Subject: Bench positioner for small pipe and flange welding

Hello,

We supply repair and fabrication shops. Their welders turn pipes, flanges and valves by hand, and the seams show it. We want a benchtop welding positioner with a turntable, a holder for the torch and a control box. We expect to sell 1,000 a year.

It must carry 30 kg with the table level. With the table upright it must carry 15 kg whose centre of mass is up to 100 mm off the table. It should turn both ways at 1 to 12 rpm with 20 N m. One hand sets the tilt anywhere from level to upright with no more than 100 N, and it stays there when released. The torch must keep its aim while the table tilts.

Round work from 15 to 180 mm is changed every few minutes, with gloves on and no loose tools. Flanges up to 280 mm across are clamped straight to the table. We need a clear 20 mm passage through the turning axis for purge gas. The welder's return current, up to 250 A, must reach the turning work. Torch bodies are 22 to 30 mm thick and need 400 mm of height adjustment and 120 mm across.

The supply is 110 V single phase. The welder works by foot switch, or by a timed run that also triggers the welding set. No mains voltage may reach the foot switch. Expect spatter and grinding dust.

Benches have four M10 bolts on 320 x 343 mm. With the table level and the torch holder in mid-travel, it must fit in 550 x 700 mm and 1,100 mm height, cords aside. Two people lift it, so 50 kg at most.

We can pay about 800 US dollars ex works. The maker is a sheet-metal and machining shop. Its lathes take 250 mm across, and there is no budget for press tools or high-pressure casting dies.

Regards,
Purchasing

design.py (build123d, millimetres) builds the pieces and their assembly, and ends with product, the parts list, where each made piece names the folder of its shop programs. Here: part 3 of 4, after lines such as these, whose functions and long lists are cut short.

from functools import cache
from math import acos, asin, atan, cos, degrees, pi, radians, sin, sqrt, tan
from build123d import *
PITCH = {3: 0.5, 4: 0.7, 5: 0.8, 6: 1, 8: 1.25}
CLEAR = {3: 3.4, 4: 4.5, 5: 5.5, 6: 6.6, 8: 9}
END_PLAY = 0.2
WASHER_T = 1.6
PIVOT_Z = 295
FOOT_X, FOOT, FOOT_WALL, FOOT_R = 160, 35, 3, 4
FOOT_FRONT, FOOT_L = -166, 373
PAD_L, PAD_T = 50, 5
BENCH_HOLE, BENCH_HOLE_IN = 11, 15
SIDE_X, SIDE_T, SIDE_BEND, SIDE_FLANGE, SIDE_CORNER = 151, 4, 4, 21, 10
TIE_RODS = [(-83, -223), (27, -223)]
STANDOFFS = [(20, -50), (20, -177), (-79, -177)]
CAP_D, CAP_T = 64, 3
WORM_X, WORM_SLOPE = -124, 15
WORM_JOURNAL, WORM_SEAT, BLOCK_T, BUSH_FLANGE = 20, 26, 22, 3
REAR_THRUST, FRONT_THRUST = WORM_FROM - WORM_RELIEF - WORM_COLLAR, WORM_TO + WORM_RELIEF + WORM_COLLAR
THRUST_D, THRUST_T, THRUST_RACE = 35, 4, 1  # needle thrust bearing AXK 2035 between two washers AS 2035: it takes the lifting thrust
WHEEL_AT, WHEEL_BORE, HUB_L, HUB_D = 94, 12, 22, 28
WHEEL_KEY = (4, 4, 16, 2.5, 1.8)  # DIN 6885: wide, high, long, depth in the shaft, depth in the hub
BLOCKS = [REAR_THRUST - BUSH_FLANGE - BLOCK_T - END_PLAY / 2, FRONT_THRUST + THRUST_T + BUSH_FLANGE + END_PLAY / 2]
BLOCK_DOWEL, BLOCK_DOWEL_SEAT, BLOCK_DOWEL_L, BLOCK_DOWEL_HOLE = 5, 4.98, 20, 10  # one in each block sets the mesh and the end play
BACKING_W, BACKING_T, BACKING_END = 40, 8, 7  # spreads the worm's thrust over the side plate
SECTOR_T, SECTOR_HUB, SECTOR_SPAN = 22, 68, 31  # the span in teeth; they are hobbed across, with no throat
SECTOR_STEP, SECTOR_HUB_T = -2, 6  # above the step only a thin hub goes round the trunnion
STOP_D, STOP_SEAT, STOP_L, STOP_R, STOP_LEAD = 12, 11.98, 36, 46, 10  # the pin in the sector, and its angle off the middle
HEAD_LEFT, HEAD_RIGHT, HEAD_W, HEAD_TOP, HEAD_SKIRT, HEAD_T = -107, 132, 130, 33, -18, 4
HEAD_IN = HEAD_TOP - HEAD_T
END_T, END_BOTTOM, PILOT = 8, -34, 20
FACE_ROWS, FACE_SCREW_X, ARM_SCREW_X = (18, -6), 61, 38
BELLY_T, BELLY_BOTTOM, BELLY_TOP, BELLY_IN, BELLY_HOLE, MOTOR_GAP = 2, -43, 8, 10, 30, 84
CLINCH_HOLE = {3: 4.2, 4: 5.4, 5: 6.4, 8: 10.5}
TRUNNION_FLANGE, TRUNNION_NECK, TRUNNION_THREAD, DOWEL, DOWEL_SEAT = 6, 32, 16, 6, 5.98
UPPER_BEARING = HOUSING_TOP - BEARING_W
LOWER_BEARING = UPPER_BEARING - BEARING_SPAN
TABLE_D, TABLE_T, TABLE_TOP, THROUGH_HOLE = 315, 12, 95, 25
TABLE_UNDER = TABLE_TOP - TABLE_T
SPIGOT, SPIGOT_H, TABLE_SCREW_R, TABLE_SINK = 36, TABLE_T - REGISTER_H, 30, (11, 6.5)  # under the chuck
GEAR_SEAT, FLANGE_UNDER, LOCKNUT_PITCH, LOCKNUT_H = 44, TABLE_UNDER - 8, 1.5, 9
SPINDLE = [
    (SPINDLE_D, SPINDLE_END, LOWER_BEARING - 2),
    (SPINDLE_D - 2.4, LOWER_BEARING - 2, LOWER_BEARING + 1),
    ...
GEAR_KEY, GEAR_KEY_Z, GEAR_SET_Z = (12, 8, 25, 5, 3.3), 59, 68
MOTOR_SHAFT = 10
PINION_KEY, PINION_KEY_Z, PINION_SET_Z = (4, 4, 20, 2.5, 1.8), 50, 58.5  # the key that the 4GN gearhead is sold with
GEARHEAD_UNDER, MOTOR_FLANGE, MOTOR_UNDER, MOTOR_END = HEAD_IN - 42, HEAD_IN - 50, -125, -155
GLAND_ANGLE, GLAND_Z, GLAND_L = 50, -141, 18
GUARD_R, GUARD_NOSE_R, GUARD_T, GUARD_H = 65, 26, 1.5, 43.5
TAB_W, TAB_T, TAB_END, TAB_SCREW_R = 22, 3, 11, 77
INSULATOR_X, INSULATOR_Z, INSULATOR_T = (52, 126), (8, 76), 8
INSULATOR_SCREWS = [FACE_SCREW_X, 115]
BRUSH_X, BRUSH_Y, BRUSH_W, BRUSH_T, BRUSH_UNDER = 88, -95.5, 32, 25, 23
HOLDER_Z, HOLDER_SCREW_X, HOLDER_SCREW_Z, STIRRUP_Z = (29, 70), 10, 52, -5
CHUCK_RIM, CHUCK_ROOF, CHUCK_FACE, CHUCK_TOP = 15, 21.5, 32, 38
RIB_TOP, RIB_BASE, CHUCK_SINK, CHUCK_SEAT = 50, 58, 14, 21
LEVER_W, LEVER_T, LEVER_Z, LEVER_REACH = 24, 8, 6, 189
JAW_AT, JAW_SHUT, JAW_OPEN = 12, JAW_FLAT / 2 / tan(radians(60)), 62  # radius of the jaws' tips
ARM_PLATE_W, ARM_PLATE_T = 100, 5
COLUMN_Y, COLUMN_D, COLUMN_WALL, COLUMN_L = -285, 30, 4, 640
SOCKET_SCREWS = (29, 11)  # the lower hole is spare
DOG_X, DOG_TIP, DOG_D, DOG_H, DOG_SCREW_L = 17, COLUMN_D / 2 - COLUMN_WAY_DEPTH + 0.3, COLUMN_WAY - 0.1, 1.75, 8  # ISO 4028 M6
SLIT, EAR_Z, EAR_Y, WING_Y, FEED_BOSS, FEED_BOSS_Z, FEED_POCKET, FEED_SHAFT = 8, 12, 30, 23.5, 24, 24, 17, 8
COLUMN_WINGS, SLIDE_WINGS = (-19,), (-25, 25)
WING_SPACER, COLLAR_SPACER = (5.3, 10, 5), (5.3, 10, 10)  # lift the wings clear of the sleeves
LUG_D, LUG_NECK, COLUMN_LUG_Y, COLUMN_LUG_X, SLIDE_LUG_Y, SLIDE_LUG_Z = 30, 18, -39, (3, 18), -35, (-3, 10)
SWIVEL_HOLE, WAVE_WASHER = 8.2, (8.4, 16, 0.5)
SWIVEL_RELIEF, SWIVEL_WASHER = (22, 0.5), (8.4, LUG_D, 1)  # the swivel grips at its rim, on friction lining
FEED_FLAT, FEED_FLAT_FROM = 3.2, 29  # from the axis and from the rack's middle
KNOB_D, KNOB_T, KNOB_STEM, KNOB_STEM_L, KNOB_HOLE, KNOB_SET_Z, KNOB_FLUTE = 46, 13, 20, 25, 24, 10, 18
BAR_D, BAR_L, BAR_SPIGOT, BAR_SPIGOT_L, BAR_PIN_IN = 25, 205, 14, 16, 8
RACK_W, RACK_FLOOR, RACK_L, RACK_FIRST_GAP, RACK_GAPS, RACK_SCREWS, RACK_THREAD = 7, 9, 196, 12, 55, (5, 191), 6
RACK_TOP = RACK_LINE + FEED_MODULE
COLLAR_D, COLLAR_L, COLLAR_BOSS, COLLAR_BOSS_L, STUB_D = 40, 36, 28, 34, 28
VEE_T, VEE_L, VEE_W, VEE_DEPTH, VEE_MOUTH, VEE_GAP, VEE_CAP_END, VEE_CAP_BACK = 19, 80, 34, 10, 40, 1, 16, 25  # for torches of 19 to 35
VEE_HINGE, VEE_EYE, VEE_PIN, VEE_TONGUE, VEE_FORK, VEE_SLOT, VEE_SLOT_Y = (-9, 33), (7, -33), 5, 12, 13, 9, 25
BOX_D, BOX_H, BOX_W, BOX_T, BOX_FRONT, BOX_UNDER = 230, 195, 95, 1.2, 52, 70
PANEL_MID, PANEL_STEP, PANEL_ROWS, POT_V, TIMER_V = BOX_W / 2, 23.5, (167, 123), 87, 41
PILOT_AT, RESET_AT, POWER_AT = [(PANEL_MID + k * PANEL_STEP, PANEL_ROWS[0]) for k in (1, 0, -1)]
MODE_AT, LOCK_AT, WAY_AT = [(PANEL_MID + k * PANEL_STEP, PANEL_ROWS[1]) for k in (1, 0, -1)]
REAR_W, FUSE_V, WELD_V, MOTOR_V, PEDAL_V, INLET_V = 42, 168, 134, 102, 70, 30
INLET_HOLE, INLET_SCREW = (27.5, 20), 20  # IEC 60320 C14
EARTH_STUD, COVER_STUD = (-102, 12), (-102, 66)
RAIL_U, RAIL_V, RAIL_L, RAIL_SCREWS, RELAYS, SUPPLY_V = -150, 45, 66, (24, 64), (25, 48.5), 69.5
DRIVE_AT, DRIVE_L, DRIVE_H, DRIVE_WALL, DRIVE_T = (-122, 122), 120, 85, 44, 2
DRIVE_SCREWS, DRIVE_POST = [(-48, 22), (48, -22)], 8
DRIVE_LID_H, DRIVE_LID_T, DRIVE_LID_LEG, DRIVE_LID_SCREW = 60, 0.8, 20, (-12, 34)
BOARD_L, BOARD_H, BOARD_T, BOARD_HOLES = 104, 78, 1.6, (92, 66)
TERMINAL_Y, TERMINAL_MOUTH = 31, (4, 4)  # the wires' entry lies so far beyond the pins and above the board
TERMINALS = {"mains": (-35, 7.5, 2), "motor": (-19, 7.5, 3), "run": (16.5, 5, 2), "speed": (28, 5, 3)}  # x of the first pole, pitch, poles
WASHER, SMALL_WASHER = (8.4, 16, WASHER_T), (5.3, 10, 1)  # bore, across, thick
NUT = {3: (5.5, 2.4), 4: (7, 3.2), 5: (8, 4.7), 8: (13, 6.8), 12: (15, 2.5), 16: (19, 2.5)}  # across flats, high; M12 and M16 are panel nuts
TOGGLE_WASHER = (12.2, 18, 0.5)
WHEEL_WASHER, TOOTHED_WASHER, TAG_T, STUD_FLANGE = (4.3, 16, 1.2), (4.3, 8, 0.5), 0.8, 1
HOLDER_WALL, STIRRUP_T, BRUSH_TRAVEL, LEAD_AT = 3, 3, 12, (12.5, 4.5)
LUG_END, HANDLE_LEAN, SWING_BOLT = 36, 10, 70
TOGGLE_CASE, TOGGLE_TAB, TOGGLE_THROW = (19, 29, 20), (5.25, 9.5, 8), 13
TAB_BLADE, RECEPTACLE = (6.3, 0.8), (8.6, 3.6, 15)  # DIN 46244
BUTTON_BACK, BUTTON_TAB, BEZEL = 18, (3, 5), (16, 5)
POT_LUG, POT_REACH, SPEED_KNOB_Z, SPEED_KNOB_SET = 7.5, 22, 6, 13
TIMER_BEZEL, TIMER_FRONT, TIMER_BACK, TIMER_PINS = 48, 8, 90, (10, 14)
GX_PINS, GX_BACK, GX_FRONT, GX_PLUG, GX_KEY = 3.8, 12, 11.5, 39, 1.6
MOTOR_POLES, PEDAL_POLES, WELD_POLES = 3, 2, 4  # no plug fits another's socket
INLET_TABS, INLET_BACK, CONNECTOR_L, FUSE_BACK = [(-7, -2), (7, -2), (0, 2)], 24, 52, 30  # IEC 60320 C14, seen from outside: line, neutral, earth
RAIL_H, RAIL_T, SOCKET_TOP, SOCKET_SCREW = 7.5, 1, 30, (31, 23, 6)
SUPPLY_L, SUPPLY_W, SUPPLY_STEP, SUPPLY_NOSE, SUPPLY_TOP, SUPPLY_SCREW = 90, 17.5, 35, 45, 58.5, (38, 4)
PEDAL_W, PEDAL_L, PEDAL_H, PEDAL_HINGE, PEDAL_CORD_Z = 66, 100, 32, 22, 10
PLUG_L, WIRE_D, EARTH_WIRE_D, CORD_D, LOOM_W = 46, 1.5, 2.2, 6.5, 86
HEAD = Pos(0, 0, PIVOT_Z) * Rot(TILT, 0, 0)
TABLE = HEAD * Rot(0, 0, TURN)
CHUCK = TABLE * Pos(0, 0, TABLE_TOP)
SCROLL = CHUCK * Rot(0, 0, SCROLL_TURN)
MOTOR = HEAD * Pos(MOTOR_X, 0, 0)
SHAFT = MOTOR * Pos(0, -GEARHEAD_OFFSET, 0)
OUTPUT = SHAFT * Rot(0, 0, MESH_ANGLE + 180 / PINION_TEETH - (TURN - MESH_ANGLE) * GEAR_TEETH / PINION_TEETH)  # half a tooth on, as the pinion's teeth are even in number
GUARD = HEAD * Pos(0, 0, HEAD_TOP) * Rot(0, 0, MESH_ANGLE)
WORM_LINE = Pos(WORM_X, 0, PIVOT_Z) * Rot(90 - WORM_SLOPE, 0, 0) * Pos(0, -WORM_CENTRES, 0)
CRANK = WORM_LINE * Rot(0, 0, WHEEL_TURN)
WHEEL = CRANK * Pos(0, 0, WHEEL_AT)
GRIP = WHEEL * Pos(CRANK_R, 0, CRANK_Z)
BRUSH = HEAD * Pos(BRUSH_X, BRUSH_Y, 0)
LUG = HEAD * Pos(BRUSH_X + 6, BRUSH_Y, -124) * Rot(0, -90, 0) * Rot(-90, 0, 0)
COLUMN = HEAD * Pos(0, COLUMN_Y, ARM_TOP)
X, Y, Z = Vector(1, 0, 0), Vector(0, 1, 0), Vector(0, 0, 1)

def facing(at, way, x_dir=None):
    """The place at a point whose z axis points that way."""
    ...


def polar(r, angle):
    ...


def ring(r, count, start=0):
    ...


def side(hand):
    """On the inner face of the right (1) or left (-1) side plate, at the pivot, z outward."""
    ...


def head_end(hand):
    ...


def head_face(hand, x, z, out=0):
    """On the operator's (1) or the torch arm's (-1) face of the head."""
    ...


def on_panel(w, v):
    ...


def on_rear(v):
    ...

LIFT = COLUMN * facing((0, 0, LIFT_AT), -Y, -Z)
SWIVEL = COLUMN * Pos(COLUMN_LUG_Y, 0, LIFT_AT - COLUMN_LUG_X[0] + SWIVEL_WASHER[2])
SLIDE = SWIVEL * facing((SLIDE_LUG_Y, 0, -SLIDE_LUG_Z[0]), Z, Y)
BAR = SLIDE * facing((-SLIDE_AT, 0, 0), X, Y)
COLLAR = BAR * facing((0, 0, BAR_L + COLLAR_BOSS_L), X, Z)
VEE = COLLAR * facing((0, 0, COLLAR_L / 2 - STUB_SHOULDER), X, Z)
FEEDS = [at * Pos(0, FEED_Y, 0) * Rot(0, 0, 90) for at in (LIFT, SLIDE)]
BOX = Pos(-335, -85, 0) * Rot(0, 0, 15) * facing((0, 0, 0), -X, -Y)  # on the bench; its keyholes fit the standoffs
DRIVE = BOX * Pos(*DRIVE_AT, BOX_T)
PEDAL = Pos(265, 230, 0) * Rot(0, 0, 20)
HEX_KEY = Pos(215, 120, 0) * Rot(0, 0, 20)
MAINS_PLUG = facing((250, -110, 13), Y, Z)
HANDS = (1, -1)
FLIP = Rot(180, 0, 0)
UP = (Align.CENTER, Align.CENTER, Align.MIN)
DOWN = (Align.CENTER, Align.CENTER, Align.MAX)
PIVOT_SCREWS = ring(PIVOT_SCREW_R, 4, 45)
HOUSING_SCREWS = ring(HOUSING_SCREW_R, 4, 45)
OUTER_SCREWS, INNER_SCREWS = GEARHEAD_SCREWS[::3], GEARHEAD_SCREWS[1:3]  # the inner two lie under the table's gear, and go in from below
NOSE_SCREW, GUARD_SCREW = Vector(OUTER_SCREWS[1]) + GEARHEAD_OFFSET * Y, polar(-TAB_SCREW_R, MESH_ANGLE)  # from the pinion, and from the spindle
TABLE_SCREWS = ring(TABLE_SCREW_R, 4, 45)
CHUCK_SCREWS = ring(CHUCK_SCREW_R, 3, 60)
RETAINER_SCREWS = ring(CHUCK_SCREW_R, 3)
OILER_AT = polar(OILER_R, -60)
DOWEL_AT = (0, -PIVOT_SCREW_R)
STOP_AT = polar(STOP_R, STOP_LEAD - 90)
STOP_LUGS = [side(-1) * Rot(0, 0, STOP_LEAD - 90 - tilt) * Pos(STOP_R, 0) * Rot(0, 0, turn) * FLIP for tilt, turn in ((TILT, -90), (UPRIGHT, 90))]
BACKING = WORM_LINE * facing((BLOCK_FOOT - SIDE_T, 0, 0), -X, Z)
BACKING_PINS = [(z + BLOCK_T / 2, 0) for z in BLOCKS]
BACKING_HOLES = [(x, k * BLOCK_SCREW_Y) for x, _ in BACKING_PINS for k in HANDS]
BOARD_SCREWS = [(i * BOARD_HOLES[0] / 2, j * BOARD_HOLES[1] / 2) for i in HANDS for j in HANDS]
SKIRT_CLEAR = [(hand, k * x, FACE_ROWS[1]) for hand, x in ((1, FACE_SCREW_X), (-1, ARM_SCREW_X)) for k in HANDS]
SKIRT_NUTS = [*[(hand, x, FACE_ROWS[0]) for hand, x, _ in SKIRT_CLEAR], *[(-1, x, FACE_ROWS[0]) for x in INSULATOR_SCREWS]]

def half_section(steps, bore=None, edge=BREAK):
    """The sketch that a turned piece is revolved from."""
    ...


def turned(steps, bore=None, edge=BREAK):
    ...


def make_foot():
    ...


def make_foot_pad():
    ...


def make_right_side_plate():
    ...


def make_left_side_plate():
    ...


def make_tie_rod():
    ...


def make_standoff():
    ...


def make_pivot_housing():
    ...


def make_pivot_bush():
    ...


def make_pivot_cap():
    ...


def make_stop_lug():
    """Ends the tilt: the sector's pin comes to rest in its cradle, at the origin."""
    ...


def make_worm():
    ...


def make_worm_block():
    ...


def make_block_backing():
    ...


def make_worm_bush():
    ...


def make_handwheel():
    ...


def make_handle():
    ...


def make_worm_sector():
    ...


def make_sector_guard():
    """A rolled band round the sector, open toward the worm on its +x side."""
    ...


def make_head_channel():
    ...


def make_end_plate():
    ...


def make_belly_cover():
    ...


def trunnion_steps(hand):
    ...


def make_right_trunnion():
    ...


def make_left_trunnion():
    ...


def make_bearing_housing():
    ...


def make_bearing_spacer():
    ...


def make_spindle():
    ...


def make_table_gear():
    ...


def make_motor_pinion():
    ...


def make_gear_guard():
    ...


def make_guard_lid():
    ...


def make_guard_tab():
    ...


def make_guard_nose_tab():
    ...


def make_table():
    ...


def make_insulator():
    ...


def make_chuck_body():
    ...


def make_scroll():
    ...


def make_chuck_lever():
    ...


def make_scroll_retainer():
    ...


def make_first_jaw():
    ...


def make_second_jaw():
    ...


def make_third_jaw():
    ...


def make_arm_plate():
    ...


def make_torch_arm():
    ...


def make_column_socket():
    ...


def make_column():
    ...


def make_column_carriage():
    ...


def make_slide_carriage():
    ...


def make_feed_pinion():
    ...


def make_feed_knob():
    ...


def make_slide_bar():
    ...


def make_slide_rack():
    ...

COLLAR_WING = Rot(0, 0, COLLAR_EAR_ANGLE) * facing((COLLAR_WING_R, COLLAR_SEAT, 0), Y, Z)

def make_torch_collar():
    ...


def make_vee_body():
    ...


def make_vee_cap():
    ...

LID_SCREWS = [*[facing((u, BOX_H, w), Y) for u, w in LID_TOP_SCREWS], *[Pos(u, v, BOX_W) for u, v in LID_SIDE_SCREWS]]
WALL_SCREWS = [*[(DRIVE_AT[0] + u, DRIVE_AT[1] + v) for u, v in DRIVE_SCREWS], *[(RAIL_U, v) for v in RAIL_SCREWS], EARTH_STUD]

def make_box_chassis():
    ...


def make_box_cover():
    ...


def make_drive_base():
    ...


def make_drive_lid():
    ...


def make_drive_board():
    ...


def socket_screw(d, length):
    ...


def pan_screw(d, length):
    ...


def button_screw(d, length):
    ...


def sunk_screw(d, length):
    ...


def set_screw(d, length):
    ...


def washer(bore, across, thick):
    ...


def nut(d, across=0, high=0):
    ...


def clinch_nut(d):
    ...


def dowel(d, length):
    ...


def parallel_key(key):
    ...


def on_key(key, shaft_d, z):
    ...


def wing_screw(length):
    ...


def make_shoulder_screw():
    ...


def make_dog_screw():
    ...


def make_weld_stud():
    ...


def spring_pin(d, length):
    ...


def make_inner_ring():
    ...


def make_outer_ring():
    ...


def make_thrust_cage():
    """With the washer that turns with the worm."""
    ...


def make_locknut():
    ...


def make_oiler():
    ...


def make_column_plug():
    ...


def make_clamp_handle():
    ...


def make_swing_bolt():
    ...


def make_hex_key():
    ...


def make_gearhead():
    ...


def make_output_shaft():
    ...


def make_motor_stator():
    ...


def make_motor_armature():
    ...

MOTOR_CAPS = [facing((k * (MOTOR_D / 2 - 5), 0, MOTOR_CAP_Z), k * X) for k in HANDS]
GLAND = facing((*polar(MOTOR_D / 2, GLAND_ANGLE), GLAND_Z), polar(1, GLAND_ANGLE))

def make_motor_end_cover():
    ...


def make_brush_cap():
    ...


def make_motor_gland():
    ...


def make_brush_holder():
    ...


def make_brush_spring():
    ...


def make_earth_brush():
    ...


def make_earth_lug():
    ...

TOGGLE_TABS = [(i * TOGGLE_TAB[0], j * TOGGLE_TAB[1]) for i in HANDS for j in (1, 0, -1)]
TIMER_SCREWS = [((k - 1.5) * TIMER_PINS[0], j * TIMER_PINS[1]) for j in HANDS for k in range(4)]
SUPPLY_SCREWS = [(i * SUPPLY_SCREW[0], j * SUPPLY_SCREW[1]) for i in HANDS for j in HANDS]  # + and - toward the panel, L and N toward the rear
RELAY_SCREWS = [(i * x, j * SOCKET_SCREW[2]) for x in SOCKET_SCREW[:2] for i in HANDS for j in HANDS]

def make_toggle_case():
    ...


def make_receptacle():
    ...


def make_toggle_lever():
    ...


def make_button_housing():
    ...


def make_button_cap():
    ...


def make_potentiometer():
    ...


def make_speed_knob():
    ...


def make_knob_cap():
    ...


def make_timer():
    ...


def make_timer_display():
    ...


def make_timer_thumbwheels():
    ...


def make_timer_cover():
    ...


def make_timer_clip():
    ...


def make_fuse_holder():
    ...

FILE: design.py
def gx_pins(count):
    return ring(GX_PINS, count, 90 + 180 / count)


@cache
def gx_socket(count):
    with BuildPart() as socket:
        revolve(half_section([(16, -7.5, -2.5), (19, -2.5, 0), (16, 0, GX_FRONT)], edge=0.3), Axis.Z)
        revolve(half_section([(13.2, 1, GX_FRONT)], [(11, 1, GX_FRONT)], 0), Axis.Z, mode=Mode.SUBTRACT)
        with Locations((0, 6, 1)):
            Box(GX_KEY, 2, GX_FRONT - 1, align=UP)
        with Locations(*[(x, y, -GX_BACK) for x, y in gx_pins(count)]):
            Cylinder(1, GX_BACK, align=UP)
        with Locations(*[(x, y, GX_FRONT) for x, y in gx_pins(count)]):
            Hole(1.03, 9)  # the contacts lie in the insert, out of a finger's reach
    return socket.part


@cache
def gx_plug(count):
    with BuildPart() as plug:
        revolve(half_section([(12.9, 1, 4.5), (19, 4.5, 15), (17, 15, 29), (11, 29, GX_PLUG)], edge=0.4), Axis.Z)
        revolve(half_section([(16, 4.5, GX_FRONT + 0.5)], [(12.9, 4.5, GX_FRONT + 0.5)], 0), Axis.Z, mode=Mode.SUBTRACT)
        with Locations((0, 0, GX_PLUG - 3.5)):
            Box(17, 5, 5)  # cord clamp
            with Locations(*[facing((k * 6.5, 2.5, 0), Y) for k in HANDS]):
                Cylinder(1.9, 1.4, align=UP)
        with Locations((0, 0, 10)):
            with PolarLocations(19 / 2, 24):
                Box(0.7, 0.7, 7, rotation=(0, 0, 45), mode=Mode.SUBTRACT)  # knurl
        Cylinder(11.3 / 2, GX_FRONT + 0.5, align=UP, mode=Mode.SUBTRACT)
        with Locations((0, 6)):
            Box(GX_KEY + 0.3, 2, GX_FRONT + 0.5, align=UP, mode=Mode.SUBTRACT)
        with Locations(*[(x, y, GX_FRONT + 0.5) for x, y in gx_pins(count)]):
            Cylinder(1, 8, align=DOWN)
        with Locations((0, 0, GX_PLUG)):
            Hole(CORD_D / 2, 20)
    return plug.part


def c13_outline(play):
    """IEC 60320 C13."""
    half = [(12 + play, -8 - play), (12 + play, 3.2), (7.2, 8 + play)]
    with BuildSketch() as outline:
        Polygon(*half, *[(-x, y) for x, y in half[::-1]], align=None)
    return outline.sketch


def make_mains_inlet():
    with BuildPart() as inlet:
        with BuildSketch():
            RectangleRounded(31, 24, 2)
            SlotCenterToCenter(2 * INLET_SCREW, 10)
        extrude(amount=3)
        with BuildSketch():
            RectangleRounded(INLET_HOLE[0] - 0.4, INLET_HOLE[1] - 0.4, 2.3)
        extrude(amount=-16)
        extrude(Pos(0, 0, -13.5) * c13_outline(0.3), 17, dir=Z, mode=Mode.SUBTRACT)
        with Locations(*[(x, y, -INLET_BACK) for x, y in INLET_TABS]):
            Box(0.8, 4.8, INLET_BACK - 15, align=UP)
            with Locations((0, 0, INLET_BACK - 15)):
                Box(2, 4, 16, align=UP)
        with Locations(*[(k * INLET_SCREW, 0, 3) for k in HANDS]):
            CounterSinkHole(CLEAR[3] / 2, 2.24 * 3 / 2, counter_sink_angle=90)
    return inlet.part


def bend_relief(start, end):
    """The ribbed sleeve where a cord leaves its plug."""
    pitch = (end - start) / 8
    return turned([((12.5 - 0.3 * k, 9)[k % 2], start + k * pitch, start + (k + 1) * pitch) for k in range(8)], [(CORD_D, start, end)], 0)


def make_mains_connector():
    with BuildPart() as connector:
        extrude(Pos(0, 0, -13.5) * c13_outline(0), 18, dir=Z)
        for z, size in ((4.5, (27, 20, 3)), (34, (20, 15, 4))):
            with BuildSketch(Plane.XY.offset(z)):
                RectangleRounded(*size)
        loft()
        add(bend_relief(34, CONNECTOR_L))
        with Locations(*[(x, y, -14) for x, y in INLET_TABS]):
            Box(1.95, 4, 16, align=UP, mode=Mode.SUBTRACT)  # its contacts grip the pins
    return connector.part


def make_mains_plug():
    """NEMA 5-15P."""
    with BuildPart() as plug:
        for z, size in ((0, (26, 27, 8)), (6, (26, 27, 8)), (26, (15, 13, 5))):
            with BuildSketch(Plane.XY.offset(z)):
                RectangleRounded(*size)
        loft(ruled=True)
        add(bend_relief(26, PLUG_L))
    return plug.part


def make_plug_blades():
    with BuildPart() as blades:
        with Locations(*[(k * 6.35, 5.2) for k in HANDS]):
            Box(1.5, 6.35, 17.5, align=DOWN)
        with Locations((0, -6.7)):
            Cylinder(2.4, 20.6, align=DOWN)
        Box(14, 14, 0.3, align=DOWN)
    return blades.part


def make_din_rail():
    """EN 60715 TH 35 x 7.5."""
    half = [(13.5, 0), (13.5, RAIL_H - RAIL_T), (17.5, RAIL_H - RAIL_T), (17.5, RAIL_H), (13.5 - RAIL_T, RAIL_H), (13.5 - RAIL_T, RAIL_T)]
    with BuildPart() as rail:
        with BuildSketch(Plane.XZ):
            Polygon(*half, *[(-x, z) for x, z in half[::-1]], align=None)
        extrude(amount=RAIL_L / 2, both=True)
        with Locations(*[(0, v - RAIL_V) for v in RAIL_SCREWS]):
            Hole(CLEAR[4] / 2)
    return rail.part


def rail_module(outline, wide, screws):
    """A unit that clips on the rail, from half its outline."""
    half = [*outline, (outline[-1][0], 4), (17.8, 4), (16.7, 5.5), (16.7, RAIL_H - RAIL_T), (17.5, RAIL_H - RAIL_T), (17.5, RAIL_H)]
    with BuildPart() as unit:
        with BuildSketch(Plane.XZ):
            Polygon(*half[::-1], *[(-x, z) for x, z in half], align=None)
        extrude(amount=wide / 2, both=True)
        with Locations(*[(x, y, outline[-1][1]) for x, y in screws]):
            Cylinder(3, 2, align=UP)
    return unit.part


@cache
def make_relay_socket():
    return rail_module([(36, SOCKET_TOP - 2)], 23, RELAY_SCREWS)


def make_control_supply():
    return rail_module([(SUPPLY_NOSE / 2, SUPPLY_TOP), (SUPPLY_NOSE / 2, SUPPLY_STEP - 2), (SUPPLY_L / 2, SUPPLY_STEP - 2)], SUPPLY_W, SUPPLY_SCREWS)


@cache
def make_relay():
    with BuildPart() as relay:
        with Locations((0, 0, SOCKET_TOP - 2)):
            Box(28, 21.5, 36, align=UP)
        fillet(relay.edges().filter_by(Axis.Z), 1.5)
    return relay.part


@cache
def make_earth_tag():
    with BuildPart() as tag:
        with BuildSketch():
            SlotCenterPoint((0, 3), (0, 6), 8)
            Circle(4.3 / 2, mode=Mode.SUBTRACT)
        extrude(amount=TAG_T)
        with Locations((0, 8)):
            Cylinder(2, 9, align=UP)
    return tag.part


def make_pedal_base():
    with BuildPart() as base:
        Box(PEDAL_W - 5, PEDAL_L - 5, PEDAL_H - 10, align=UP)
        with Locations(facing((0, PEDAL_HINGE, PEDAL_H - 14), X)):
            add(turned([(8, -PEDAL_W / 2 - 2.5, -PEDAL_W / 2), (4, -PEDAL_W / 2, PEDAL_W / 2), (8, PEDAL_W / 2, PEDAL_W / 2 + 2.5)]))
        with Locations(facing((0, PEDAL_L / 2 - 3, PEDAL_CORD_Z), Y)):
            Cylinder(5, 8, align=UP)
    return base.part


def make_pedal_treadle():
    with BuildPart() as treadle:
        with BuildSketch(Plane.YZ):
            Polygon((-PEDAL_L / 2, 12), (PEDAL_L / 2, 8), (PEDAL_L / 2, PEDAL_H - 4), (-PEDAL_L / 2, PEDAL_H - 4), align=None)
        extrude(amount=PEDAL_W / 2, both=True)
        fillet(treadle.edges().filter_by(Axis.Z), 2)
        Box(PEDAL_W - 3, PEDAL_L - 3, PEDAL_H - 5.5, align=UP, mode=Mode.SUBTRACT)
        with Locations((0, PEDAL_L / 2)):
            Box(12, 6, 2 * PEDAL_CORD_Z + 12, mode=Mode.SUBTRACT)
        with Locations(facing((0, PEDAL_HINGE, PEDAL_H - 14), X)):
            Hole(4 / 2)
        with Locations((0, -18, PEDAL_H - 4)):
            with GridLocations(0, 3.2, 1, 18):
                Box(PEDAL_W - 7, 1.8, 1.5, align=UP)
    return treadle.part

# ---------------------------------------------------------------- cables
def spot(frame, *point):
    return (frame * Pos(*point)).position if point else frame.position


def way_of(frame, vector=Z):
    return spot(frame, *vector) - frame.position


def cord(d, start, between, end, body="frame", finish="black rubber"):
    """A cord that leaves one place along its z axis and enters another, through points of a body; each end is (body, place)."""
    points = [spot(start[1]), *map(Vector, between), spot(end[1])]
    middle = [[body, b, ((c - b).normalized() + (b - a).normalized()).normalized()] for a, b, c in zip(points, points[1:], points[2:])]
    return {"d": d, "finish": finish, "through": [[start[0], points[0], way_of(start[1])], *middle, [end[0], points[-1], -way_of(end[1])]]}


def wire(colour, start, end, layer):
    """A wire in the control box: straight across between neighbours, otherwise by the loom under the cover."""
    d = EARTH_WIRE_D if colour == "green" else WIRE_D
    bend, across = 3.4 * d, way_of(BOX)
    ends = [[spot(at), spot(at, 0, 0, 8 + layer)] for at in (start, end)]
    ahead = (ends[1][1] - ends[0][1]).dot(way_of(start))
    if way_of(start).dot(way_of(end)) > 0.9 and abs(way_of(start).dot(across)) < 0.1 and abs(ahead) < 12:
        ends[ahead < 0][1] += abs(ahead) * way_of(start)
    else:
        for run, at in zip(ends, (start, end)):
            top = run[1] + (LOOM_W + layer - (run[1] - BOX.position).dot(across)) * across
            run[2 - (way_of(at).dot(across) > 0.9):] = [top]
    corners = ends[0] + ends[1][::-1]
    ways = [(b - a).normalized() for a, b in zip(corners, corners[1:])]
    turns = [(corner + k * bend * way, way) for corner, *pair in zip(corners[1:], ways, ways[1:]) for k, way in zip((-1, 1), pair)]
    return {"d": d, "finish": colour + " plastic", "through": [["frame", *point] for point in [(corners[0], ways[0]), *turns, (corners[-1], ways[-1])]]}


def behind(frame, places, deep):
    return [frame * Pos(x, y, -deep) * FLIP for x, y in places]


def toggle_tabs(at, out=0):
    """Two poles of three tabs, each with its common in the middle."""
    return behind(on_panel(*at), TOGGLE_TABS, BOX_T + TOGGLE_CASE[2] + out)


def hook_up():
    """Every wire in the control box: colour, from, to."""
    pair = [(0, k * BUTTON_TAB[0]) for k in HANDS]
    power, mode, way = [toggle_tabs(at, long) for at, long in ((POWER_AT, RECEPTACLE[2]), (MODE_AT, TOGGLE_TAB[2]), (WAY_AT, RECEPTACLE[2]))]
    pilot, reset, lock = [behind(on_panel(*at), pair, BUTTON_BACK + BUTTON_TAB[1]) for at in (PILOT_AT, RESET_AT, LOCK_AT)]
    timer = behind(on_panel(PANEL_MID, TIMER_V), TIMER_SCREWS, TIMER_BACK)
    pot = [on_panel(PANEL_MID, POT_V) * facing((-POT_REACH, k * POT_LUG, -4), -X) for k in (1, 0, -1)]
    fuse, inlet = behind(on_rear(FUSE_V), pair, FUSE_BACK), behind(on_rear(INLET_V), INLET_TABS, INLET_BACK)
    welder, motor, pedal = [behind(on_rear(v), gx_pins(count), BOX_T + GX_BACK) for v, count in ((WELD_V, WELD_POLES), (MOTOR_V, MOTOR_POLES), (PEDAL_V, PEDAL_POLES))]
    run, weld = [[RAIL * Pos(x, v - RAIL_V + y, SOCKET_TOP) for x, y in RELAY_SCREWS] for v in RELAYS[::-1]]  # coil 0, 1; commons 4, 5; they make to 2, 3 and break from 6, 7
    plus, minus, line, back = [RAIL * Pos(x, SUPPLY_V - RAIL_V + y, SUPPLY_STEP) for x, y in SUPPLY_SCREWS]
    mouth = TERMINAL_Y + TERMINAL_MOUTH[0], DRIVE_POST + BOARD_T + TERMINAL_MOUTH[1]
    mains, output, enable, speed = [[DRIVE * facing((x + k * pitch, *mouth), Y) for k in range(poles)] for x, pitch, poles in TERMINALS.values()]
    earth = EARTH_TAGS[0] * TAG_BARREL
    live = [(inlet[0], fuse[0]), (fuse[1], power[0]), (power[1], mains[0]), (mains[0], line)]
    neutral = [(inlet[1], power[3]), (power[4], mains[1]), (mains[1], back)]
    by_foot = [(plus, pilot[0]), (pilot[0], mode[1]), (mode[0], pedal[0]), (pedal[1], mode[3]), (mode[4], run[0])]
    by_timer = [(mode[2], reset[0]), (reset[1], lock[0]), (lock[1], timer[6]), (timer[6], timer[7]), (timer[4], weld[0]), (weld[0], mode[5])]
    seal_in = [(lock[0], weld[4]), (weld[2], timer[7])]
    common = [(minus, run[1]), (run[1], weld[1]), (weld[1], timer[1]), (timer[1], pilot[1])]
    armature = [(output[0], way[1]), (output[1], way[4]), (way[0], way[5]), (way[2], way[3]), (way[0], motor[1]), (way[3], motor[2])]
    brake = [(output[0], run[5]), (run[7], output[2])]
    signals = [*zip(pot, speed), (run[4], enable[0]), (run[2], enable[1]), (weld[5], welder[0]), (weld[3], welder[1])]
    colours = {
        "brown": live, "blue": neutral, "yellow": by_foot + by_timer + seal_in, "black": common, "red": armature + brake, "white": signals,
        "green": [(inlet[2], earth), (earth, motor[0])],
    }
    return [(colour, *ends) for colour, runs in colours.items() for ends in runs]


RAIL = BOX * Pos(RAIL_U, RAIL_V, BOX_T)
ON_STUD, ON_COVER, TAG_BARREL = BOX * Pos(*EARTH_STUD, BOX_T), BOX * Pos(*COVER_STUD, BOX_W) * FLIP, Pos(0, 8, 9)
EARTH_TAGS = [*[ON_STUD * Pos(0, 0, TOOTHED_WASHER[2] + NUT[4][1] + k * TAG_T) * Rot(0, 0, -90 * k) for k in (0, 1)], ON_COVER * Pos(0, 0, STUD_FLANGE)]
LYING = CORD_D / 2  # height of a cord on the bench


def plugged(v, long):
    return "frame", on_rear(v) * Pos(0, 0, long)


def to_bench(v, out):
    """From a plug in the box's rear wall down to the bench."""
    return [spot(BOX, -BOX_D - 85, 0.7 * v, REAR_W - 5), spot(BOX, -BOX_D - out, LYING, REAR_W - 60)]


def cables():
    coil = [(120 + x, 370 + y, LYING + k * CORD_D / 6) for k in range(13) for x, y in [polar(55, 60 * k - 90)]]
    motor = [(100, -28, 72), (55, -20, LYING), (-40, 70, LYING), (-90, 205, LYING), (-200, 250, LYING), *to_bench(MOTOR_V, 125)[::-1]]
    mains = [*to_bench(INLET_V, 170), (-100, 440, LYING), (150, 450, LYING), (320, 360, LYING), (355, 200, LYING), (335, 60, LYING), (250, -20, 10)]
    bond = [(-88, 9, 40), (-70, 9, 72), (-40, 25, 77), (-45, 60, 77), (-75, 71, 70), (-96, 68, 62)]  # slack to lift the cover by
    return [
        cord(CORD_D, ("head", MOTOR * GLAND * Pos(0, 0, GLAND_L)), motor, plugged(MOTOR_V, GX_PLUG - BOX_T)),
        cord(CORD_D, plugged(PEDAL_V, GX_PLUG - BOX_T), [*to_bench(PEDAL_V, 147), (-100, 305, LYING), *coil, (205, 325, 12)], ("frame", PEDAL * facing((0, PEDAL_L / 2 + 5, PEDAL_CORD_Z), Y))),
        cord(CORD_D, plugged(INLET_V, CONNECTOR_L), mains, ("frame", MAINS_PLUG * Pos(0, 0, PLUG_L))),
        *[cord(7, ("brush", BRUSH * Pos(LEAD_AT[0], k * LEAD_AT[1], BRUSH_UNDER) * FLIP), [spot(BRUSH, 7 + 5 * k, 6 * k, -42)], ("head", LUG * facing((LUG_END, -k * 3.6, 0), X)), "head") for k in HANDS],
        cord(EARTH_WIRE_D, ("frame", EARTH_TAGS[1] * TAG_BARREL), [spot(BOX, *at) for at in bond], ("frame", EARTH_TAGS[2] * TAG_BARREL), finish="green plastic"),
        *[wire(colour, start, end, k % 4 * WIRE_D) for k, (colour, start, end) in enumerate(hook_up())],
    ]


# ---------------------------------------------------------------- words of the product's description
def copies(name, count):
    return [f"{name}-{k + 1}" for k in range(count)]


def named(*entries):
    """Copies from names and counts: "Foot", 2, "Pad" gives Foot-1, Foot-2, Pad-1."""
    names = []
    for entry in entries:
        if isinstance(entry, int):
            names[-1:] = copies(names[-1][:-2], entry)
        else:
            names.append(entry if entry[0] == "@" or entry[-1].isdigit() else entry + "-1")
    return names


def put(way, travel, *entries):
    return {"put": named(*entries), "from": way, "travel": travel}


def lead(path, *entries):
    return {"put": named(*entries), "path": path}


def group(name, first, *steps):
    return {"group": name, "steps": [{"put": named(first)}, *steps]}


def made(material, finish, *names):
    return {name: {"folder": name.lower().replace(" ", "_"), "material": material, "finish": finish} for name in names}


def standard(size, finish, *names):
    return {name: {"bought": size, "finish": finish} for name in names}


def bought(what, material, finish, grams, *threads):
    return {"bought": what, "material": material, "finish": finish, "grams": grams, **({"threads": list(threads)} if threads else {})}


def thread_between(male, d, start, end, pitch=None):
    return {"male": male, "d": d, "pitch": pitch or PITCH[d], "from": start, "to": end}


def thread(male, d, start, end, pitch=None, at=(0, 0)):
    return thread_between(male, d, (*at, start), (*at, end), pitch)


def joint(name, kind, on, moves, frame, travel=None, axis=Z, **more):
    return {"name": name, "type": kind, "on": on, "moves": moves, "at": spot(frame), "axis": way_of(frame, axis), **({"range": travel} if travel else {}), **more}


if __name__ == "__main__":
    foot, pad, tie_rod, standoff, stop_lug = make_foot(), make_foot_pad(), make_tie_rod(), make_standoff(), make_stop_lug()
    pivot_housing, pivot_bush, pivot_cap, end_plate = make_pivot_housing(), make_pivot_bush(), make_pivot_cap(), make_end_plate()
    worm_block, worm_bush, lever, feed_pinion, feed_knob = make_worm_block(), make_worm_bush(), make_chuck_lever(), make_feed_pinion(), make_feed_knob()
    foot_ends = [Pos(0, FOOT_FRONT + BENCH_HOLE_IN) * Rot(0, 0, 180), Pos(0, FOOT_FRONT + FOOT_L - BENCH_HOLE_IN)]
    outside = {hand: side(hand) * Pos(0, 0, SIDE_T) for hand in HANDS}
    caps = [head_end(hand) * Pos(0, 0, trunnion_steps(hand)[-1][2]) for hand in HANDS]
    sector = head_end(-1) * Pos(0, 0, TRUNNION_FLANGE)
    bearings = [Pos(0, 0, z) for z in (UPPER_BEARING, LOWER_BEARING)]
    face_seats = [HEAD * head_face(1, k * FACE_SCREW_X, z) for z in FACE_ROWS for k in HANDS]
    arm_seats = [HEAD * head_face(-1, k * ARM_SCREW_X, z, ARM_PLATE_T) for z in FACE_ROWS for k in HANDS]
    insulator_seats = [HEAD * head_face(-1, x, FACE_ROWS[0], INSULATOR_T) for x in INSULATOR_SCREWS]
    on_washer, on_teeth, on_tag = Pos(0, 0, WASHER_T), Pos(0, 0, TOOTHED_WASHER[2]), Pos(0, 0, TAG_T)
    jaws = [CHUCK * Rot(0, 0, 120 * k) * Pos(JAW_AT, 0, 0) for k in range(3)]
    knobs = [at * Pos(0, 0, FEED_BOSS_Z + 0.1) for at in FEEDS]
    wings, collar_wing = [at * Pos(x, WING_Y, -EAR_Z) * FLIP for at, places in ((LIFT, COLUMN_WINGS), (SLIDE, SLIDE_WINGS)) for x in places], COLLAR * COLLAR_WING
    on_small_washer = Pos(0, 0, SMALL_WASHER[2])
    tie_seats = [outside[hand] * Pos(hand * y, z) for hand in HANDS for y, z in TIE_RODS]
    motor_seats = [MOTOR * Pos(*at, MOTOR_FLANGE) * FLIP for at in OUTER_SCREWS + INNER_SCREWS]
    nose_tab = SHAFT * Pos(0, 0, HEAD_TOP) * Rot(0, 0, degrees(atan(NOSE_SCREW.Y / NOSE_SCREW.X)))
    live_tabs = [*[toggle_tabs(POWER_AT)[k] for k in (0, 1, 3, 4)], *toggle_tabs(WAY_AT)]
    socket_seat = COLUMN * facing((0, -COLUMN_D / 2 - 12, SOCKET_SCREWS[0]), -Y)
    clamp_seat = SWIVEL * Pos(0, 0, COLUMN_LUG_X[0] - COLUMN_LUG_X[1] - SWIVEL_WASHER[2]) * FLIP
    swing_seat = VEE * facing((-VEE_T, VEE_EYE[1], 0), -X)
    toggles, buttons = [on_panel(*at) for at in (POWER_AT, MODE_AT, WAY_AT)], [on_panel(*at) for at in (PILOT_AT, RESET_AT, LOCK_AT)]
    pot, timer = on_panel(PANEL_MID, POT_V), on_panel(PANEL_MID, TIMER_V)
    inside = Pos(0, 0, -BOX_T)
    relays = [RAIL * Pos(0, v - RAIL_V) for v in RELAYS]

    assembly = Compound(children=[
        *[Pos(hand * FOOT_X, FOOT_FRONT + FOOT_L / 2, PAD_T + FOOT / 2) * foot for hand in HANDS],  # Foot
        *[Pos(hand * FOOT_X, 0) * end * pad for hand in HANDS for end in foot_ends],  # Foot pad
        side(1) * make_right_side_plate(),  # Right side plate
        side(-1) * make_left_side_plate(),  # Left side plate
        *[facing((0, y, PIVOT_Z + z), X) * tie_rod for y, z in TIE_RODS],  # Tie rod
        *[at * washer(*WASHER) for at in tie_seats],  # Tie rod washer
        *[at * on_washer * socket_screw(8, 20) for at in tie_seats],  # Tie rod screw
        *[outside[1] * Pos(at) * standoff for at in STANDOFFS],  # Standoff
        *[side(1) * Pos(at) * FLIP * socket_screw(6, 16) for at in STANDOFFS],  # Standoff screw
        *[outside[hand] * pivot_housing for hand in HANDS],  # Pivot housing
        *[outside[hand] * pivot_bush for hand in HANDS],  # Pivot bush
        *[side(hand) * Pos(at) * FLIP * socket_screw(6, 10) for hand in HANDS for at in PIVOT_SCREWS],  # Pivot screw
        *[at * stop_lug for at in STOP_LUGS],  # Stop lug
        side(-1) * Rot(0, 0, WORM_SLOPE - 90) * FLIP * make_sector_guard(),  # Sector guard
        *[WORM_LINE * Pos(0, 0, z) * worm_block for z in BLOCKS],  # Worm block
        *[WORM_LINE * at * worm_bush for at in (Pos(0, 0, BLOCKS[0] + BLOCK_T) * FLIP, Pos(0, 0, BLOCKS[1]))],  # Worm bush
        BACKING * make_block_backing(),  # Block backing
        *[BACKING * Pos(*at, BACKING_T) * socket_screw(6, 20) for at in BACKING_HOLES],  # Block screw
        *[BACKING * Pos(*at, BACKING_T) * FLIP * dowel(BLOCK_DOWEL, BLOCK_DOWEL_L) for at in BACKING_PINS],  # Block dowel
        WORM_LINE * Pos(0, 0, BLOCKS[1] - BUSH_FLANGE) * FLIP * washer(WORM_JOURNAL + 0.1, THRUST_D, THRUST_RACE),  # Thrust race
        CRANK * Pos(0, 0, FRONT_THRUST) * make_thrust_cage(),  # Thrust cage
        CRANK * make_worm(),  # Worm
        CRANK * on_key(WHEEL_KEY, WHEEL_BORE, WHEEL_AT + HUB_L / 2) * parallel_key(WHEEL_KEY),  # Handwheel key
        WHEEL * make_handwheel(),  # Handwheel
        WHEEL * Pos(0, 0, HUB_L) * washer(*WHEEL_WASHER),  # Handwheel washer
        WHEEL * Pos(0, 0, HUB_L + WHEEL_WASHER[2]) * socket_screw(4, 10),  # Handwheel screw
        GRIP * Pos(0, 0, END_PLAY) * make_handle(),  # Handle
        GRIP * make_shoulder_screw(),  # Handle screw

        HEAD * make_head_channel(),  # Head channel
        *[head_end(hand) * Pos(0, 0, -END_T) * end_plate for hand in HANDS],  # End plate
        HEAD * make_belly_cover(),  # Belly cover
        *[HEAD * head_face(*hole, -HEAD_T - BELLY_T) * FLIP * clinch_nut(8) for hole in SKIRT_CLEAR],  # Belly nut
        *[HEAD * head_face(*hole, -HEAD_T) * FLIP * clinch_nut(8) for hole in SKIRT_NUTS],  # Skirt nut
        *[at * washer(*WASHER) for at in face_seats],  # Face washer
        *[at * on_washer * socket_screw(8, 16) for at in face_seats],  # Face screw
        head_end(1) * make_right_trunnion(),  # Right trunnion
        head_end(-1) * make_left_trunnion(),  # Left trunnion
        *[head_end(1) * Pos(*at, TRUNNION_FLANGE) * button_screw(6, 12) for at in PIVOT_SCREWS],  # Trunnion screw
        sector * make_worm_sector(),  # Worm sector
        *[sector * Pos(*at, SECTOR_HUB_T) * socket_screw(6, 20) for at in PIVOT_SCREWS[:2]],  # Sector hub screw
        *[sector * Pos(*at, SECTOR_T) * socket_screw(6, 35) for at in PIVOT_SCREWS[2:]],  # Sector screw
        head_end(-1) * Pos(*DOWEL_AT, -END_T) * dowel(DOWEL, 36),  # Sector dowel
        sector * Pos(STOP_AT) * dowel(STOP_D, STOP_L),  # Stop pin
        *[at * pivot_cap for at in caps],  # Pivot cap
        *[at * Pos(0, 0, CAP_T) * washer(*WASHER) for at in caps],  # Cap washer
        *[at * Pos(0, 0, CAP_T) * on_washer * socket_screw(8, 16) for at in caps],  # Cap screw
        HEAD * make_bearing_housing(),  # Bearing housing
        *[HEAD * Pos(*at, HEAD_IN) * FLIP * socket_screw(6, 10) for at in HOUSING_SCREWS],  # Housing screw
        *[HEAD * at * make_outer_ring() for at in bearings],  # Bearing outer ring
        MOTOR * make_gearhead(),  # Gearhead
        MOTOR * make_motor_stator(),  # Motor stator
        MOTOR * make_motor_end_cover(),  # Motor end cover
        *[MOTOR * at * make_brush_cap() for at in MOTOR_CAPS],  # Motor brush cap
        MOTOR * GLAND * make_motor_gland(),  # Motor gland
        MOTOR * make_motor_armature(),  # Motor armature
        OUTPUT * make_output_shaft(),  # Gearhead shaft
        *[MOTOR * Pos(*at, HEAD_TOP + k * TAB_T) * socket_screw(5, 65) for k, at in enumerate(OUTER_SCREWS)],  # Gearhead screw
        *[at * washer(*SMALL_WASHER) for at in motor_seats],  # Motor washer
        *[at * on_small_washer * nut(5) for at in motor_seats[:2]],  # Motor nut
        *[at * on_small_washer * socket_screw(5, 60) for at in motor_seats[2:]],  # Motor screw
        *[MOTOR * Pos(*at, HEAD_TOP) * clinch_nut(5) for at in INNER_SCREWS],  # Gearhead nut
        OUTPUT * on_key(PINION_KEY, MOTOR_SHAFT, PINION_KEY_Z) * parallel_key(PINION_KEY),  # Pinion key
        OUTPUT * make_motor_pinion(),  # Motor pinion
        OUTPUT * facing((0, MOTOR_SHAFT / 2 + 6, PINION_SET_Z), Y) * set_screw(5, 6),  # Pinion set screw
        GUARD * make_gear_guard(),  # Gear guard
        GUARD * Pos(0, 0, GUARD_H) * make_guard_lid(),  # Guard lid
        GUARD * Rot(0, 0, 180) * make_guard_tab(),  # Guard tab
        nose_tab * make_guard_nose_tab(),  # Guard nose tab
        HEAD * Pos(*GUARD_SCREW, HEAD_TOP + TAB_T) * socket_screw(5, 10),  # Guard screw
        HEAD * Pos(*GUARD_SCREW, HEAD_IN) * FLIP * clinch_nut(5),  # Guard nut
        HEAD * head_face(-1, 0, 0) * make_insulator(),  # Insulator
        *[at * washer(*WASHER) for at in insulator_seats],  # Insulator washer
        *[at * on_washer * socket_screw(8, 20) for at in insulator_seats],  # Insulator screw
        BRUSH * make_brush_holder(),  # Brush holder
        *[HEAD * head_face(-1, BRUSH_X + k * HOLDER_SCREW_X, HOLDER_SCREW_Z) * FLIP * socket_screw(5, 16) for k in HANDS],  # Holder screw
        BRUSH * Pos(0, 0, STIRRUP_Z) * make_brush_spring(),  # Brush spring
        BRUSH * make_earth_brush(),  # Earth brush
        LUG * make_earth_lug(),  # Earth lug

        TABLE * make_spindle(),  # Spindle
        *[TABLE * at * make_inner_ring() for at in bearings],  # Bearing inner ring
        TABLE * make_bearing_spacer(),  # Bearing spacer
        TABLE * Pos(0, 0, LOWER_BEARING - LOCKNUT_H) * make_locknut(),  # Locknut
        TABLE * on_key(GEAR_KEY, GEAR_SEAT, GEAR_KEY_Z) * parallel_key(GEAR_KEY),  # Gear key
        TABLE * make_table_gear(),  # Table gear
        TABLE * facing((0, GEAR_SEAT / 2 + 10, GEAR_SET_Z), Y) * set_screw(6, 10),  # Gear set screw
        TABLE * Pos(0, 0, TABLE_UNDER) * make_table(),  # Table
        *[TABLE * Pos(*at, TABLE_TOP - TABLE_SINK[1]) * socket_screw(6, 12) for at in TABLE_SCREWS],  # Table screw
        CHUCK * make_chuck_body(),  # Chuck body
        CHUCK * Pos(*OILER_AT, CHUCK_FACE) * make_oiler(),  # Oiler
        *[CHUCK * Pos(*at, CHUCK_SEAT) * socket_screw(8, 30) for at in CHUCK_SCREWS],  # Chuck screw
        CHUCK * make_scroll_retainer(),  # Scroll retainer
        *[CHUCK * Pos(at) * FLIP * sunk_screw(4, 12) for at in RETAINER_SCREWS],  # Retainer screw
        SCROLL * make_scroll(),  # Scroll
        *[SCROLL * Rot(0, 0, turn) * Pos(0, 0, LEVER_Z) * lever for turn in (0, 180)],  # Chuck lever
        jaws[0] * make_first_jaw(),  # First jaw
        jaws[1] * make_second_jaw(),  # Second jaw
        jaws[2] * make_third_jaw(),  # Third jaw

        HEAD * head_face(-1, 0, 0) * make_arm_plate(),  # Arm plate
        *[at * washer(*WASHER) for at in arm_seats],  # Arm washer
        *[at * on_washer * socket_screw(8, 20) for at in arm_seats],  # Arm screw
        HEAD * make_torch_arm(),  # Torch arm
        COLUMN * make_column_socket(),  # Column socket
        socket_seat * socket_screw(6, 12),  # Column screw
        COLUMN * make_column(),  # Column
        COLUMN * Pos(0, 0, COLUMN_L) * make_column_plug(),  # Column plug
        LIFT * make_column_carriage(),  # Column carriage
        LIFT * Pos(DOG_X, 0, DOG_TIP) * make_dog_screw(),  # Guide screw
        SWIVEL * FLIP * washer(*SWIVEL_WASHER),  # Swivel washer
        SLIDE * make_slide_carriage(),  # Slide carriage
        clamp_seat * washer(*WAVE_WASHER),  # Clamp washer
        clamp_seat * Pos(0, 0, WAVE_WASHER[2]) * make_clamp_handle(),  # Clamp handle
        *[at * washer(*WING_SPACER) for at in wings],  # Wing spacer
        *[at * Pos(0, 0, WING_SPACER[2]) * wing_screw(30) for at in wings],  # Carriage wing screw
        *[at * feed_pinion for at in FEEDS],  # Feed pinion
        *[at * feed_knob for at in knobs],  # Feed knob
        *[at * facing((FEED_FLAT + 6, 0, KNOB_SET_Z), X) * set_screw(5, 6) for at in knobs],  # Knob set screw
        BAR * make_slide_bar(),  # Slide bar
        BAR * make_slide_rack(),  # Slide rack
        *[BAR * facing((RACK_TOP, 0, z), X) * button_screw(3, 10) for z in RACK_SCREWS],  # Rack screw
        COLLAR * make_torch_collar(),  # Torch collar
        COLLAR * Pos(BAR_PIN_IN - COLLAR_BOSS_L, 0, 12) * spring_pin(4, 24),  # Collar pin
        collar_wing * washer(*COLLAR_SPACER),  # Collar spacer
        collar_wing * Pos(0, 0, COLLAR_SPACER[2]) * wing_screw(25),  # Collar wing screw
        VEE * make_vee_body(),  # Vee body
        VEE * make_vee_cap(),  # Vee cap
        *[VEE * Pos(*at, 16) * spring_pin(VEE_PIN, 32) for at in (VEE_HINGE, VEE_EYE)],  # Vee pin
        VEE * Pos(VEE_EYE) * make_swing_bolt(),  # Swing bolt
        swing_seat * washer(*WASHER),  # Swing bolt washer
        swing_seat * on_washer * nut(8),  # Swing bolt nut

        BOX * make_box_chassis(),  # Box chassis
        BOX * make_box_cover(),  # Box cover
        *[BOX * at * inside * FLIP * clinch_nut(4) for at in LID_SCREWS],  # Cover nut
        *[BOX * at * Pos(0, 0, BOX_T) * pan_screw(4, 8) for at in LID_SCREWS],  # Cover screw
        *[BOX * Pos(at) * FLIP * pan_screw(4, 6) for at in WALL_SCREWS[:4]],  # Wall screw
        BOX * Pos(EARTH_STUD) * FLIP * pan_screw(4, 12),  # Earth screw
        ON_COVER * make_weld_stud(),  # Cover stud
        *[at * washer(*TOOTHED_WASHER) for at in (ON_STUD, EARTH_TAGS[2] * on_tag)],  # Earth washer
        *[at * nut(4) for at in (ON_STUD * on_teeth, EARTH_TAGS[1] * on_tag, EARTH_TAGS[2] * on_tag * on_teeth)],  # Earth nut
        *[at * make_earth_tag() for at in EARTH_TAGS],  # Earth tag
        RAIL * make_din_rail(),  # Relay rail
        *[RAIL * Pos(0, v - RAIL_V, RAIL_T) * nut(4) for v in RAIL_SCREWS],  # Rail nut
        *[at * make_relay_socket() for at in relays],  # Relay socket
        *[at * make_relay() for at in relays],  # Relay
        RAIL * Pos(0, SUPPLY_V - RAIL_V) * make_control_supply(),  # Control supply
        DRIVE * make_drive_base(),  # Drive base
        *[DRIVE * Pos(at) * washer(3, CLINCH_HOLE[3], DRIVE_POST) for at in BOARD_SCREWS],  # Board post
        *[DRIVE * Pos(*at, DRIVE_T) * clinch_nut(4) for at in DRIVE_SCREWS],  # Drive base nut

        *[DRIVE * facing((k * (DRIVE_L / 2 - DRIVE_T), *DRIVE_LID_SCREW), -k * X) * clinch_nut(3) for k in HANDS],  # Drive lid nut
        DRIVE * Pos(0, 0, DRIVE_POST) * make_drive_board(),  # Drive board
        *[DRIVE * Pos(*at, DRIVE_POST + BOARD_T) * pan_screw(3, 6) for at in BOARD_SCREWS],  # Board screw
        DRIVE * make_drive_lid(),  # Drive lid
        *[DRIVE * facing((k * (DRIVE_L / 2 + DRIVE_LID_T), *DRIVE_LID_SCREW), k * X) * pan_screw(3, 6) for k in HANDS],  # Drive lid screw
        *[at * make_toggle_case() for at in toggles[:2]],  # Toggle switch
        *[at * make_toggle_lever() for at in toggles[:2]],  # Toggle lever
        toggles[2] * make_toggle_case(),  # Direction switch
        toggles[2] * make_toggle_lever(),  # Direction lever
        *[at * washer(*TOGGLE_WASHER) for at in toggles],  # Toggle washer
        *[at * Pos(0, 0, TOGGLE_WASHER[2]) * nut(12) for at in toggles],  # Toggle nut
        *[at * make_receptacle() for at in live_tabs],  # Tab receptacle
        buttons[0] * make_button_housing(),  # Pilot lamp
        buttons[0] * make_button_cap(),  # Pilot lens
        buttons[1] * make_button_housing(),  # Reset switch
        buttons[1] * make_button_cap(),  # Reset button
        buttons[2] * make_button_housing(),  # Lock switch
        buttons[2] * make_button_cap(),  # Lock button
        on_rear(FUSE_V) * make_fuse_holder(),  # Fuse holder
        *[at * inside * FLIP * nut(12) for at in (*buttons, on_rear(FUSE_V))],  # Panel nut
        pot * make_potentiometer(),  # Potentiometer
        pot * nut(8, 11, 2),  # Potentiometer nut
        pot * make_speed_knob(),  # Speed knob
        pot * make_knob_cap(),  # Speed knob cap
        pot * facing((0, -9, SPEED_KNOB_SET), -Y) * set_screw(4, 6),  # Speed knob screw
        timer * make_timer(),  # Timer
        timer * make_timer_display(),  # Timer display
        timer * make_timer_thumbwheels(),  # Timer thumbwheels
        timer * make_timer_cover(),  # Timer cover
        timer * make_timer_clip(),  # Timer clip
        on_rear(MOTOR_V) * inside * gx_socket(MOTOR_POLES),  # Motor socket
        on_rear(PEDAL_V) * inside * gx_socket(PEDAL_POLES),  # Pedal socket
        on_rear(WELD_V) * inside * gx_socket(WELD_POLES),  # Signal socket
        *[on_rear(v) * nut(16) for v in (MOTOR_V, PEDAL_V, WELD_V)],  # Socket nut
        on_rear(MOTOR_V) * inside * gx_plug(MOTOR_POLES),  # Motor plug
        on_rear(PEDAL_V) * inside * gx_plug(PEDAL_POLES),  # Pedal plug
        on_rear(INLET_V) * make_mains_inlet(),  # Mains inlet
        *[on_rear(INLET_V) * Pos(k * INLET_SCREW, 0, 3) * sunk_screw(3, 10) for k in HANDS],  # Inlet screw
        *[on_rear(INLET_V) * Pos(k * INLET_SCREW, 0) * inside * FLIP * nut(3) for k in HANDS],  # Inlet nut
        on_rear(INLET_V) * make_mains_connector(),  # Mains connector
        MAINS_PLUG * make_mains_plug(),  # Mains plug
        MAINS_PLUG * make_plug_blades(),  # Mains plug blades
        PEDAL * make_pedal_base(),  # Pedal base
        PEDAL * make_pedal_treadle(),  # Pedal treadle
        HEX_KEY * make_hex_key(),  # Hex key
    ])

    BLUE, BLACK, OXIDE, BRIGHT, ZINC, CAST = "#14a3ee paint", "#25272c paint", "blackened steel", "bright steel", "zinc steel", "aluminium"
    MILD, SHEET, FREE, C45, ALLOY = "mild steel S235", "steel DC01", "free-cutting steel 11SMnPb30", "steel C45", "aluminium A356"
    GEAR_MOTOR = "DC gear motor F4D80-110GN-18S, 110 V 80 W 0.9 A, 1800 rpm, with 4GN50K spur gearbox 50:1"
    BEARING, BRUSH_SET = "deep groove ball bearing 6007-2RS, 35 x 62 x 14", "copper-graphite brush 32 x 25 x 60, 300 A, with two leads and lug"
    TOGGLE, REVERSER = "KN3C-202 two-pole toggle, on-on, 10 A 250 V", "two-pole anti-plug toggle, on-off-on, held at off between the two ways, 10 A 250 V"
    PILOT_LAMP, RESET, LOCK = "panel pilot light 12 mm, LED, 24 V DC, red", "push button 12 mm, momentary, normally closed, 3 A", "push button 12 mm, momentary, normally open, 3 A"
    TIMER, RELAY = "digital timer DH48S-1Z, 24 V DC, 5 A contact, with screw socket", "plug-in relay MY2N-D2, 24 V DC coil with diode, 5 A 250 V, with rail socket PYF08A"
    THRUST = "needle thrust bearing AXK 2035 with two washers AS 2035, 20 x 35 x 4"
    KNOB, FOOT_SWITCH, MAINS = "control knob MF-A03, 6 mm shaft, with set screw", "foot switch TFS-201, momentary, 10 A 250 V", "mains plug NEMA 5-15P on 1.8 m cord 18/3, 10 A"
    M12 = thread(True, 12, 0, -14, 1)
    GX_THREAD, GX_RING = thread(True, 16, 0, GX_FRONT, 1), thread(False, 16, 4.5, GX_FRONT + 0.5, 1)
    up, front = way_of(HEAD), way_of(HEAD, -Y)
    worm_way, panel, wall = way_of(WORM_LINE), way_of(BOX, X), way_of(BOX)
    out = 110 * wall  # through the open side of the box

    def side_frame(name, hand, k, plate):
        screws = copies("Pivot screw", 8)[4 * k - 4:4 * k]
        return group(
            name, f"Foot-{k}", put(-Z, 20, f"Foot pad-{2 * k - 1}", f"Foot pad-{2 * k}"), put(Z, 20, plate), *[put(X, 20, "Stop lug", 2), put(-X, 25, "Block backing"), put(X, 50, "Sector guard")] * (hand < 0),
            put(hand * X, 40, f"Pivot housing-{k}"), put(-hand * X, 40, f"Pivot bush-{k}"), put(-hand * X, 20, *screws),
            *[put(X, 30, "Standoff", 3), put(-X, 30, "Standoff screw", 3)] * (hand > 0),
        )

    def feed(k):
        way = way_of(FEEDS[k - 1])
        return [put(-way, 80, f"Feed pinion-{k}"), put(way, 40, f"Feed knob-{k}"), put(way_of(FEEDS[k - 1], X), 15, f"Knob set screw-{k}")]

    def wing(k):
        return [put(way_of(wings[k - 1]), 20, f"Wing spacer-{k}"), put(way_of(wings[k - 1]), 40, f"Carriage wing screw-{k}")]

    product = {
        "name": "Tilting welding positioner, 30 kg",
        "yearly": 1000,
        "pieces": {
            **made(MILD, BLUE, "Foot", "Foot pad", "Right side plate", "Left side plate", "Stop lug", "Block backing", "Pivot cap", "Guard tab", "Guard nose tab"),
            **made(SHEET, BLUE, "Sector guard", "Gear guard", "Guard lid", "Box chassis", "Box cover"),
            **made(MILD, BLACK, "Head channel", "End plate", "Arm plate", "Torch arm", "Column socket"),
            **made(SHEET, BLACK, "Belly cover"),
            **made(MILD, OXIDE, "Worm block", "Table", "Chuck lever", "Scroll retainer", "Bearing housing", "Bearing spacer"),
            **made(FREE, OXIDE, "Tie rod", "Standoff", "Pivot housing"),
            **made(C45, OXIDE, "Worm", "Worm sector", "Right trunnion", "Left trunnion", "Table gear", "Motor pinion", "Scroll"),
            "Spindle": {**made(C45, OXIDE, "Spindle")["Spindle"], "threads": [thread(True, *SPINDLE[0], LOCKNUT_PITCH)]},
            **made("phosphor bronze", "bronze", "Pivot bush", "Worm bush"),
            **made("cast iron", "#14705a paint", "Chuck body"),
            **made("case-hardening steel 16MnCr5", OXIDE, "First jaw", "Second jaw", "Third jaw"),
            **made(ALLOY, CAST, "Handwheel", "Column carriage", "Slide carriage", "Feed knob", "Torch collar", "Vee body", "Vee cap"),
            **made(MILD, "chrome", "Column"),
            **made(FREE, "chrome", "Slide bar", "Handle"),
            **made(FREE, ZINC, "Feed pinion"),
            **made("brass C360", "brass", "Slide rack"),
            **made("phenolic laminate", "#d2ae32 plastic", "Insulator"),
            **made("aluminium 5052-H32", "aluminium", "Drive base"),
            **made("stainless steel 304", "stainless steel", "Drive lid"),
            **made("FR4", "green", "Drive board"),
            **standard("ISO4762 M8x16", OXIDE, "Face screw", "Cap screw"),
            **standard("ISO4762 M8x20", OXIDE, "Tie rod screw", "Arm screw", "Insulator screw"),
            **standard("ISO4762 M8x30", OXIDE, "Chuck screw"),
            **standard("ISO4762 M6x10", OXIDE, "Pivot screw", "Housing screw"),
            **standard("ISO4762 M6x12", OXIDE, "Table screw", "Column screw"),
            **standard("ISO7380 M6x12", OXIDE, "Trunnion screw"),
            **standard("ISO4762 M6x16", OXIDE, "Standoff screw"),
            **standard("ISO4762 M6x20", OXIDE, "Block screw", "Sector hub screw"),
            **standard("ISO4762 M6x35", OXIDE, "Sector screw"),
            **standard("ISO4762 M5x10", OXIDE, "Guard screw"),
            **standard("ISO4762 M5x16", OXIDE, "Holder screw"),
            **standard("ISO4762 M5x60", OXIDE, "Motor screw"),
            **standard("ISO4762 M5x65", OXIDE, "Gearhead screw"),
            **standard("ISO4762 M4x10", OXIDE, "Handwheel screw"),
            **standard("ISO10642 M4x12", OXIDE, "Retainer screw"),
            **standard("ISO10642 M3x10", ZINC, "Inlet screw"),
            **standard("ISO7380 M3x10", ZINC, "Rack screw"),
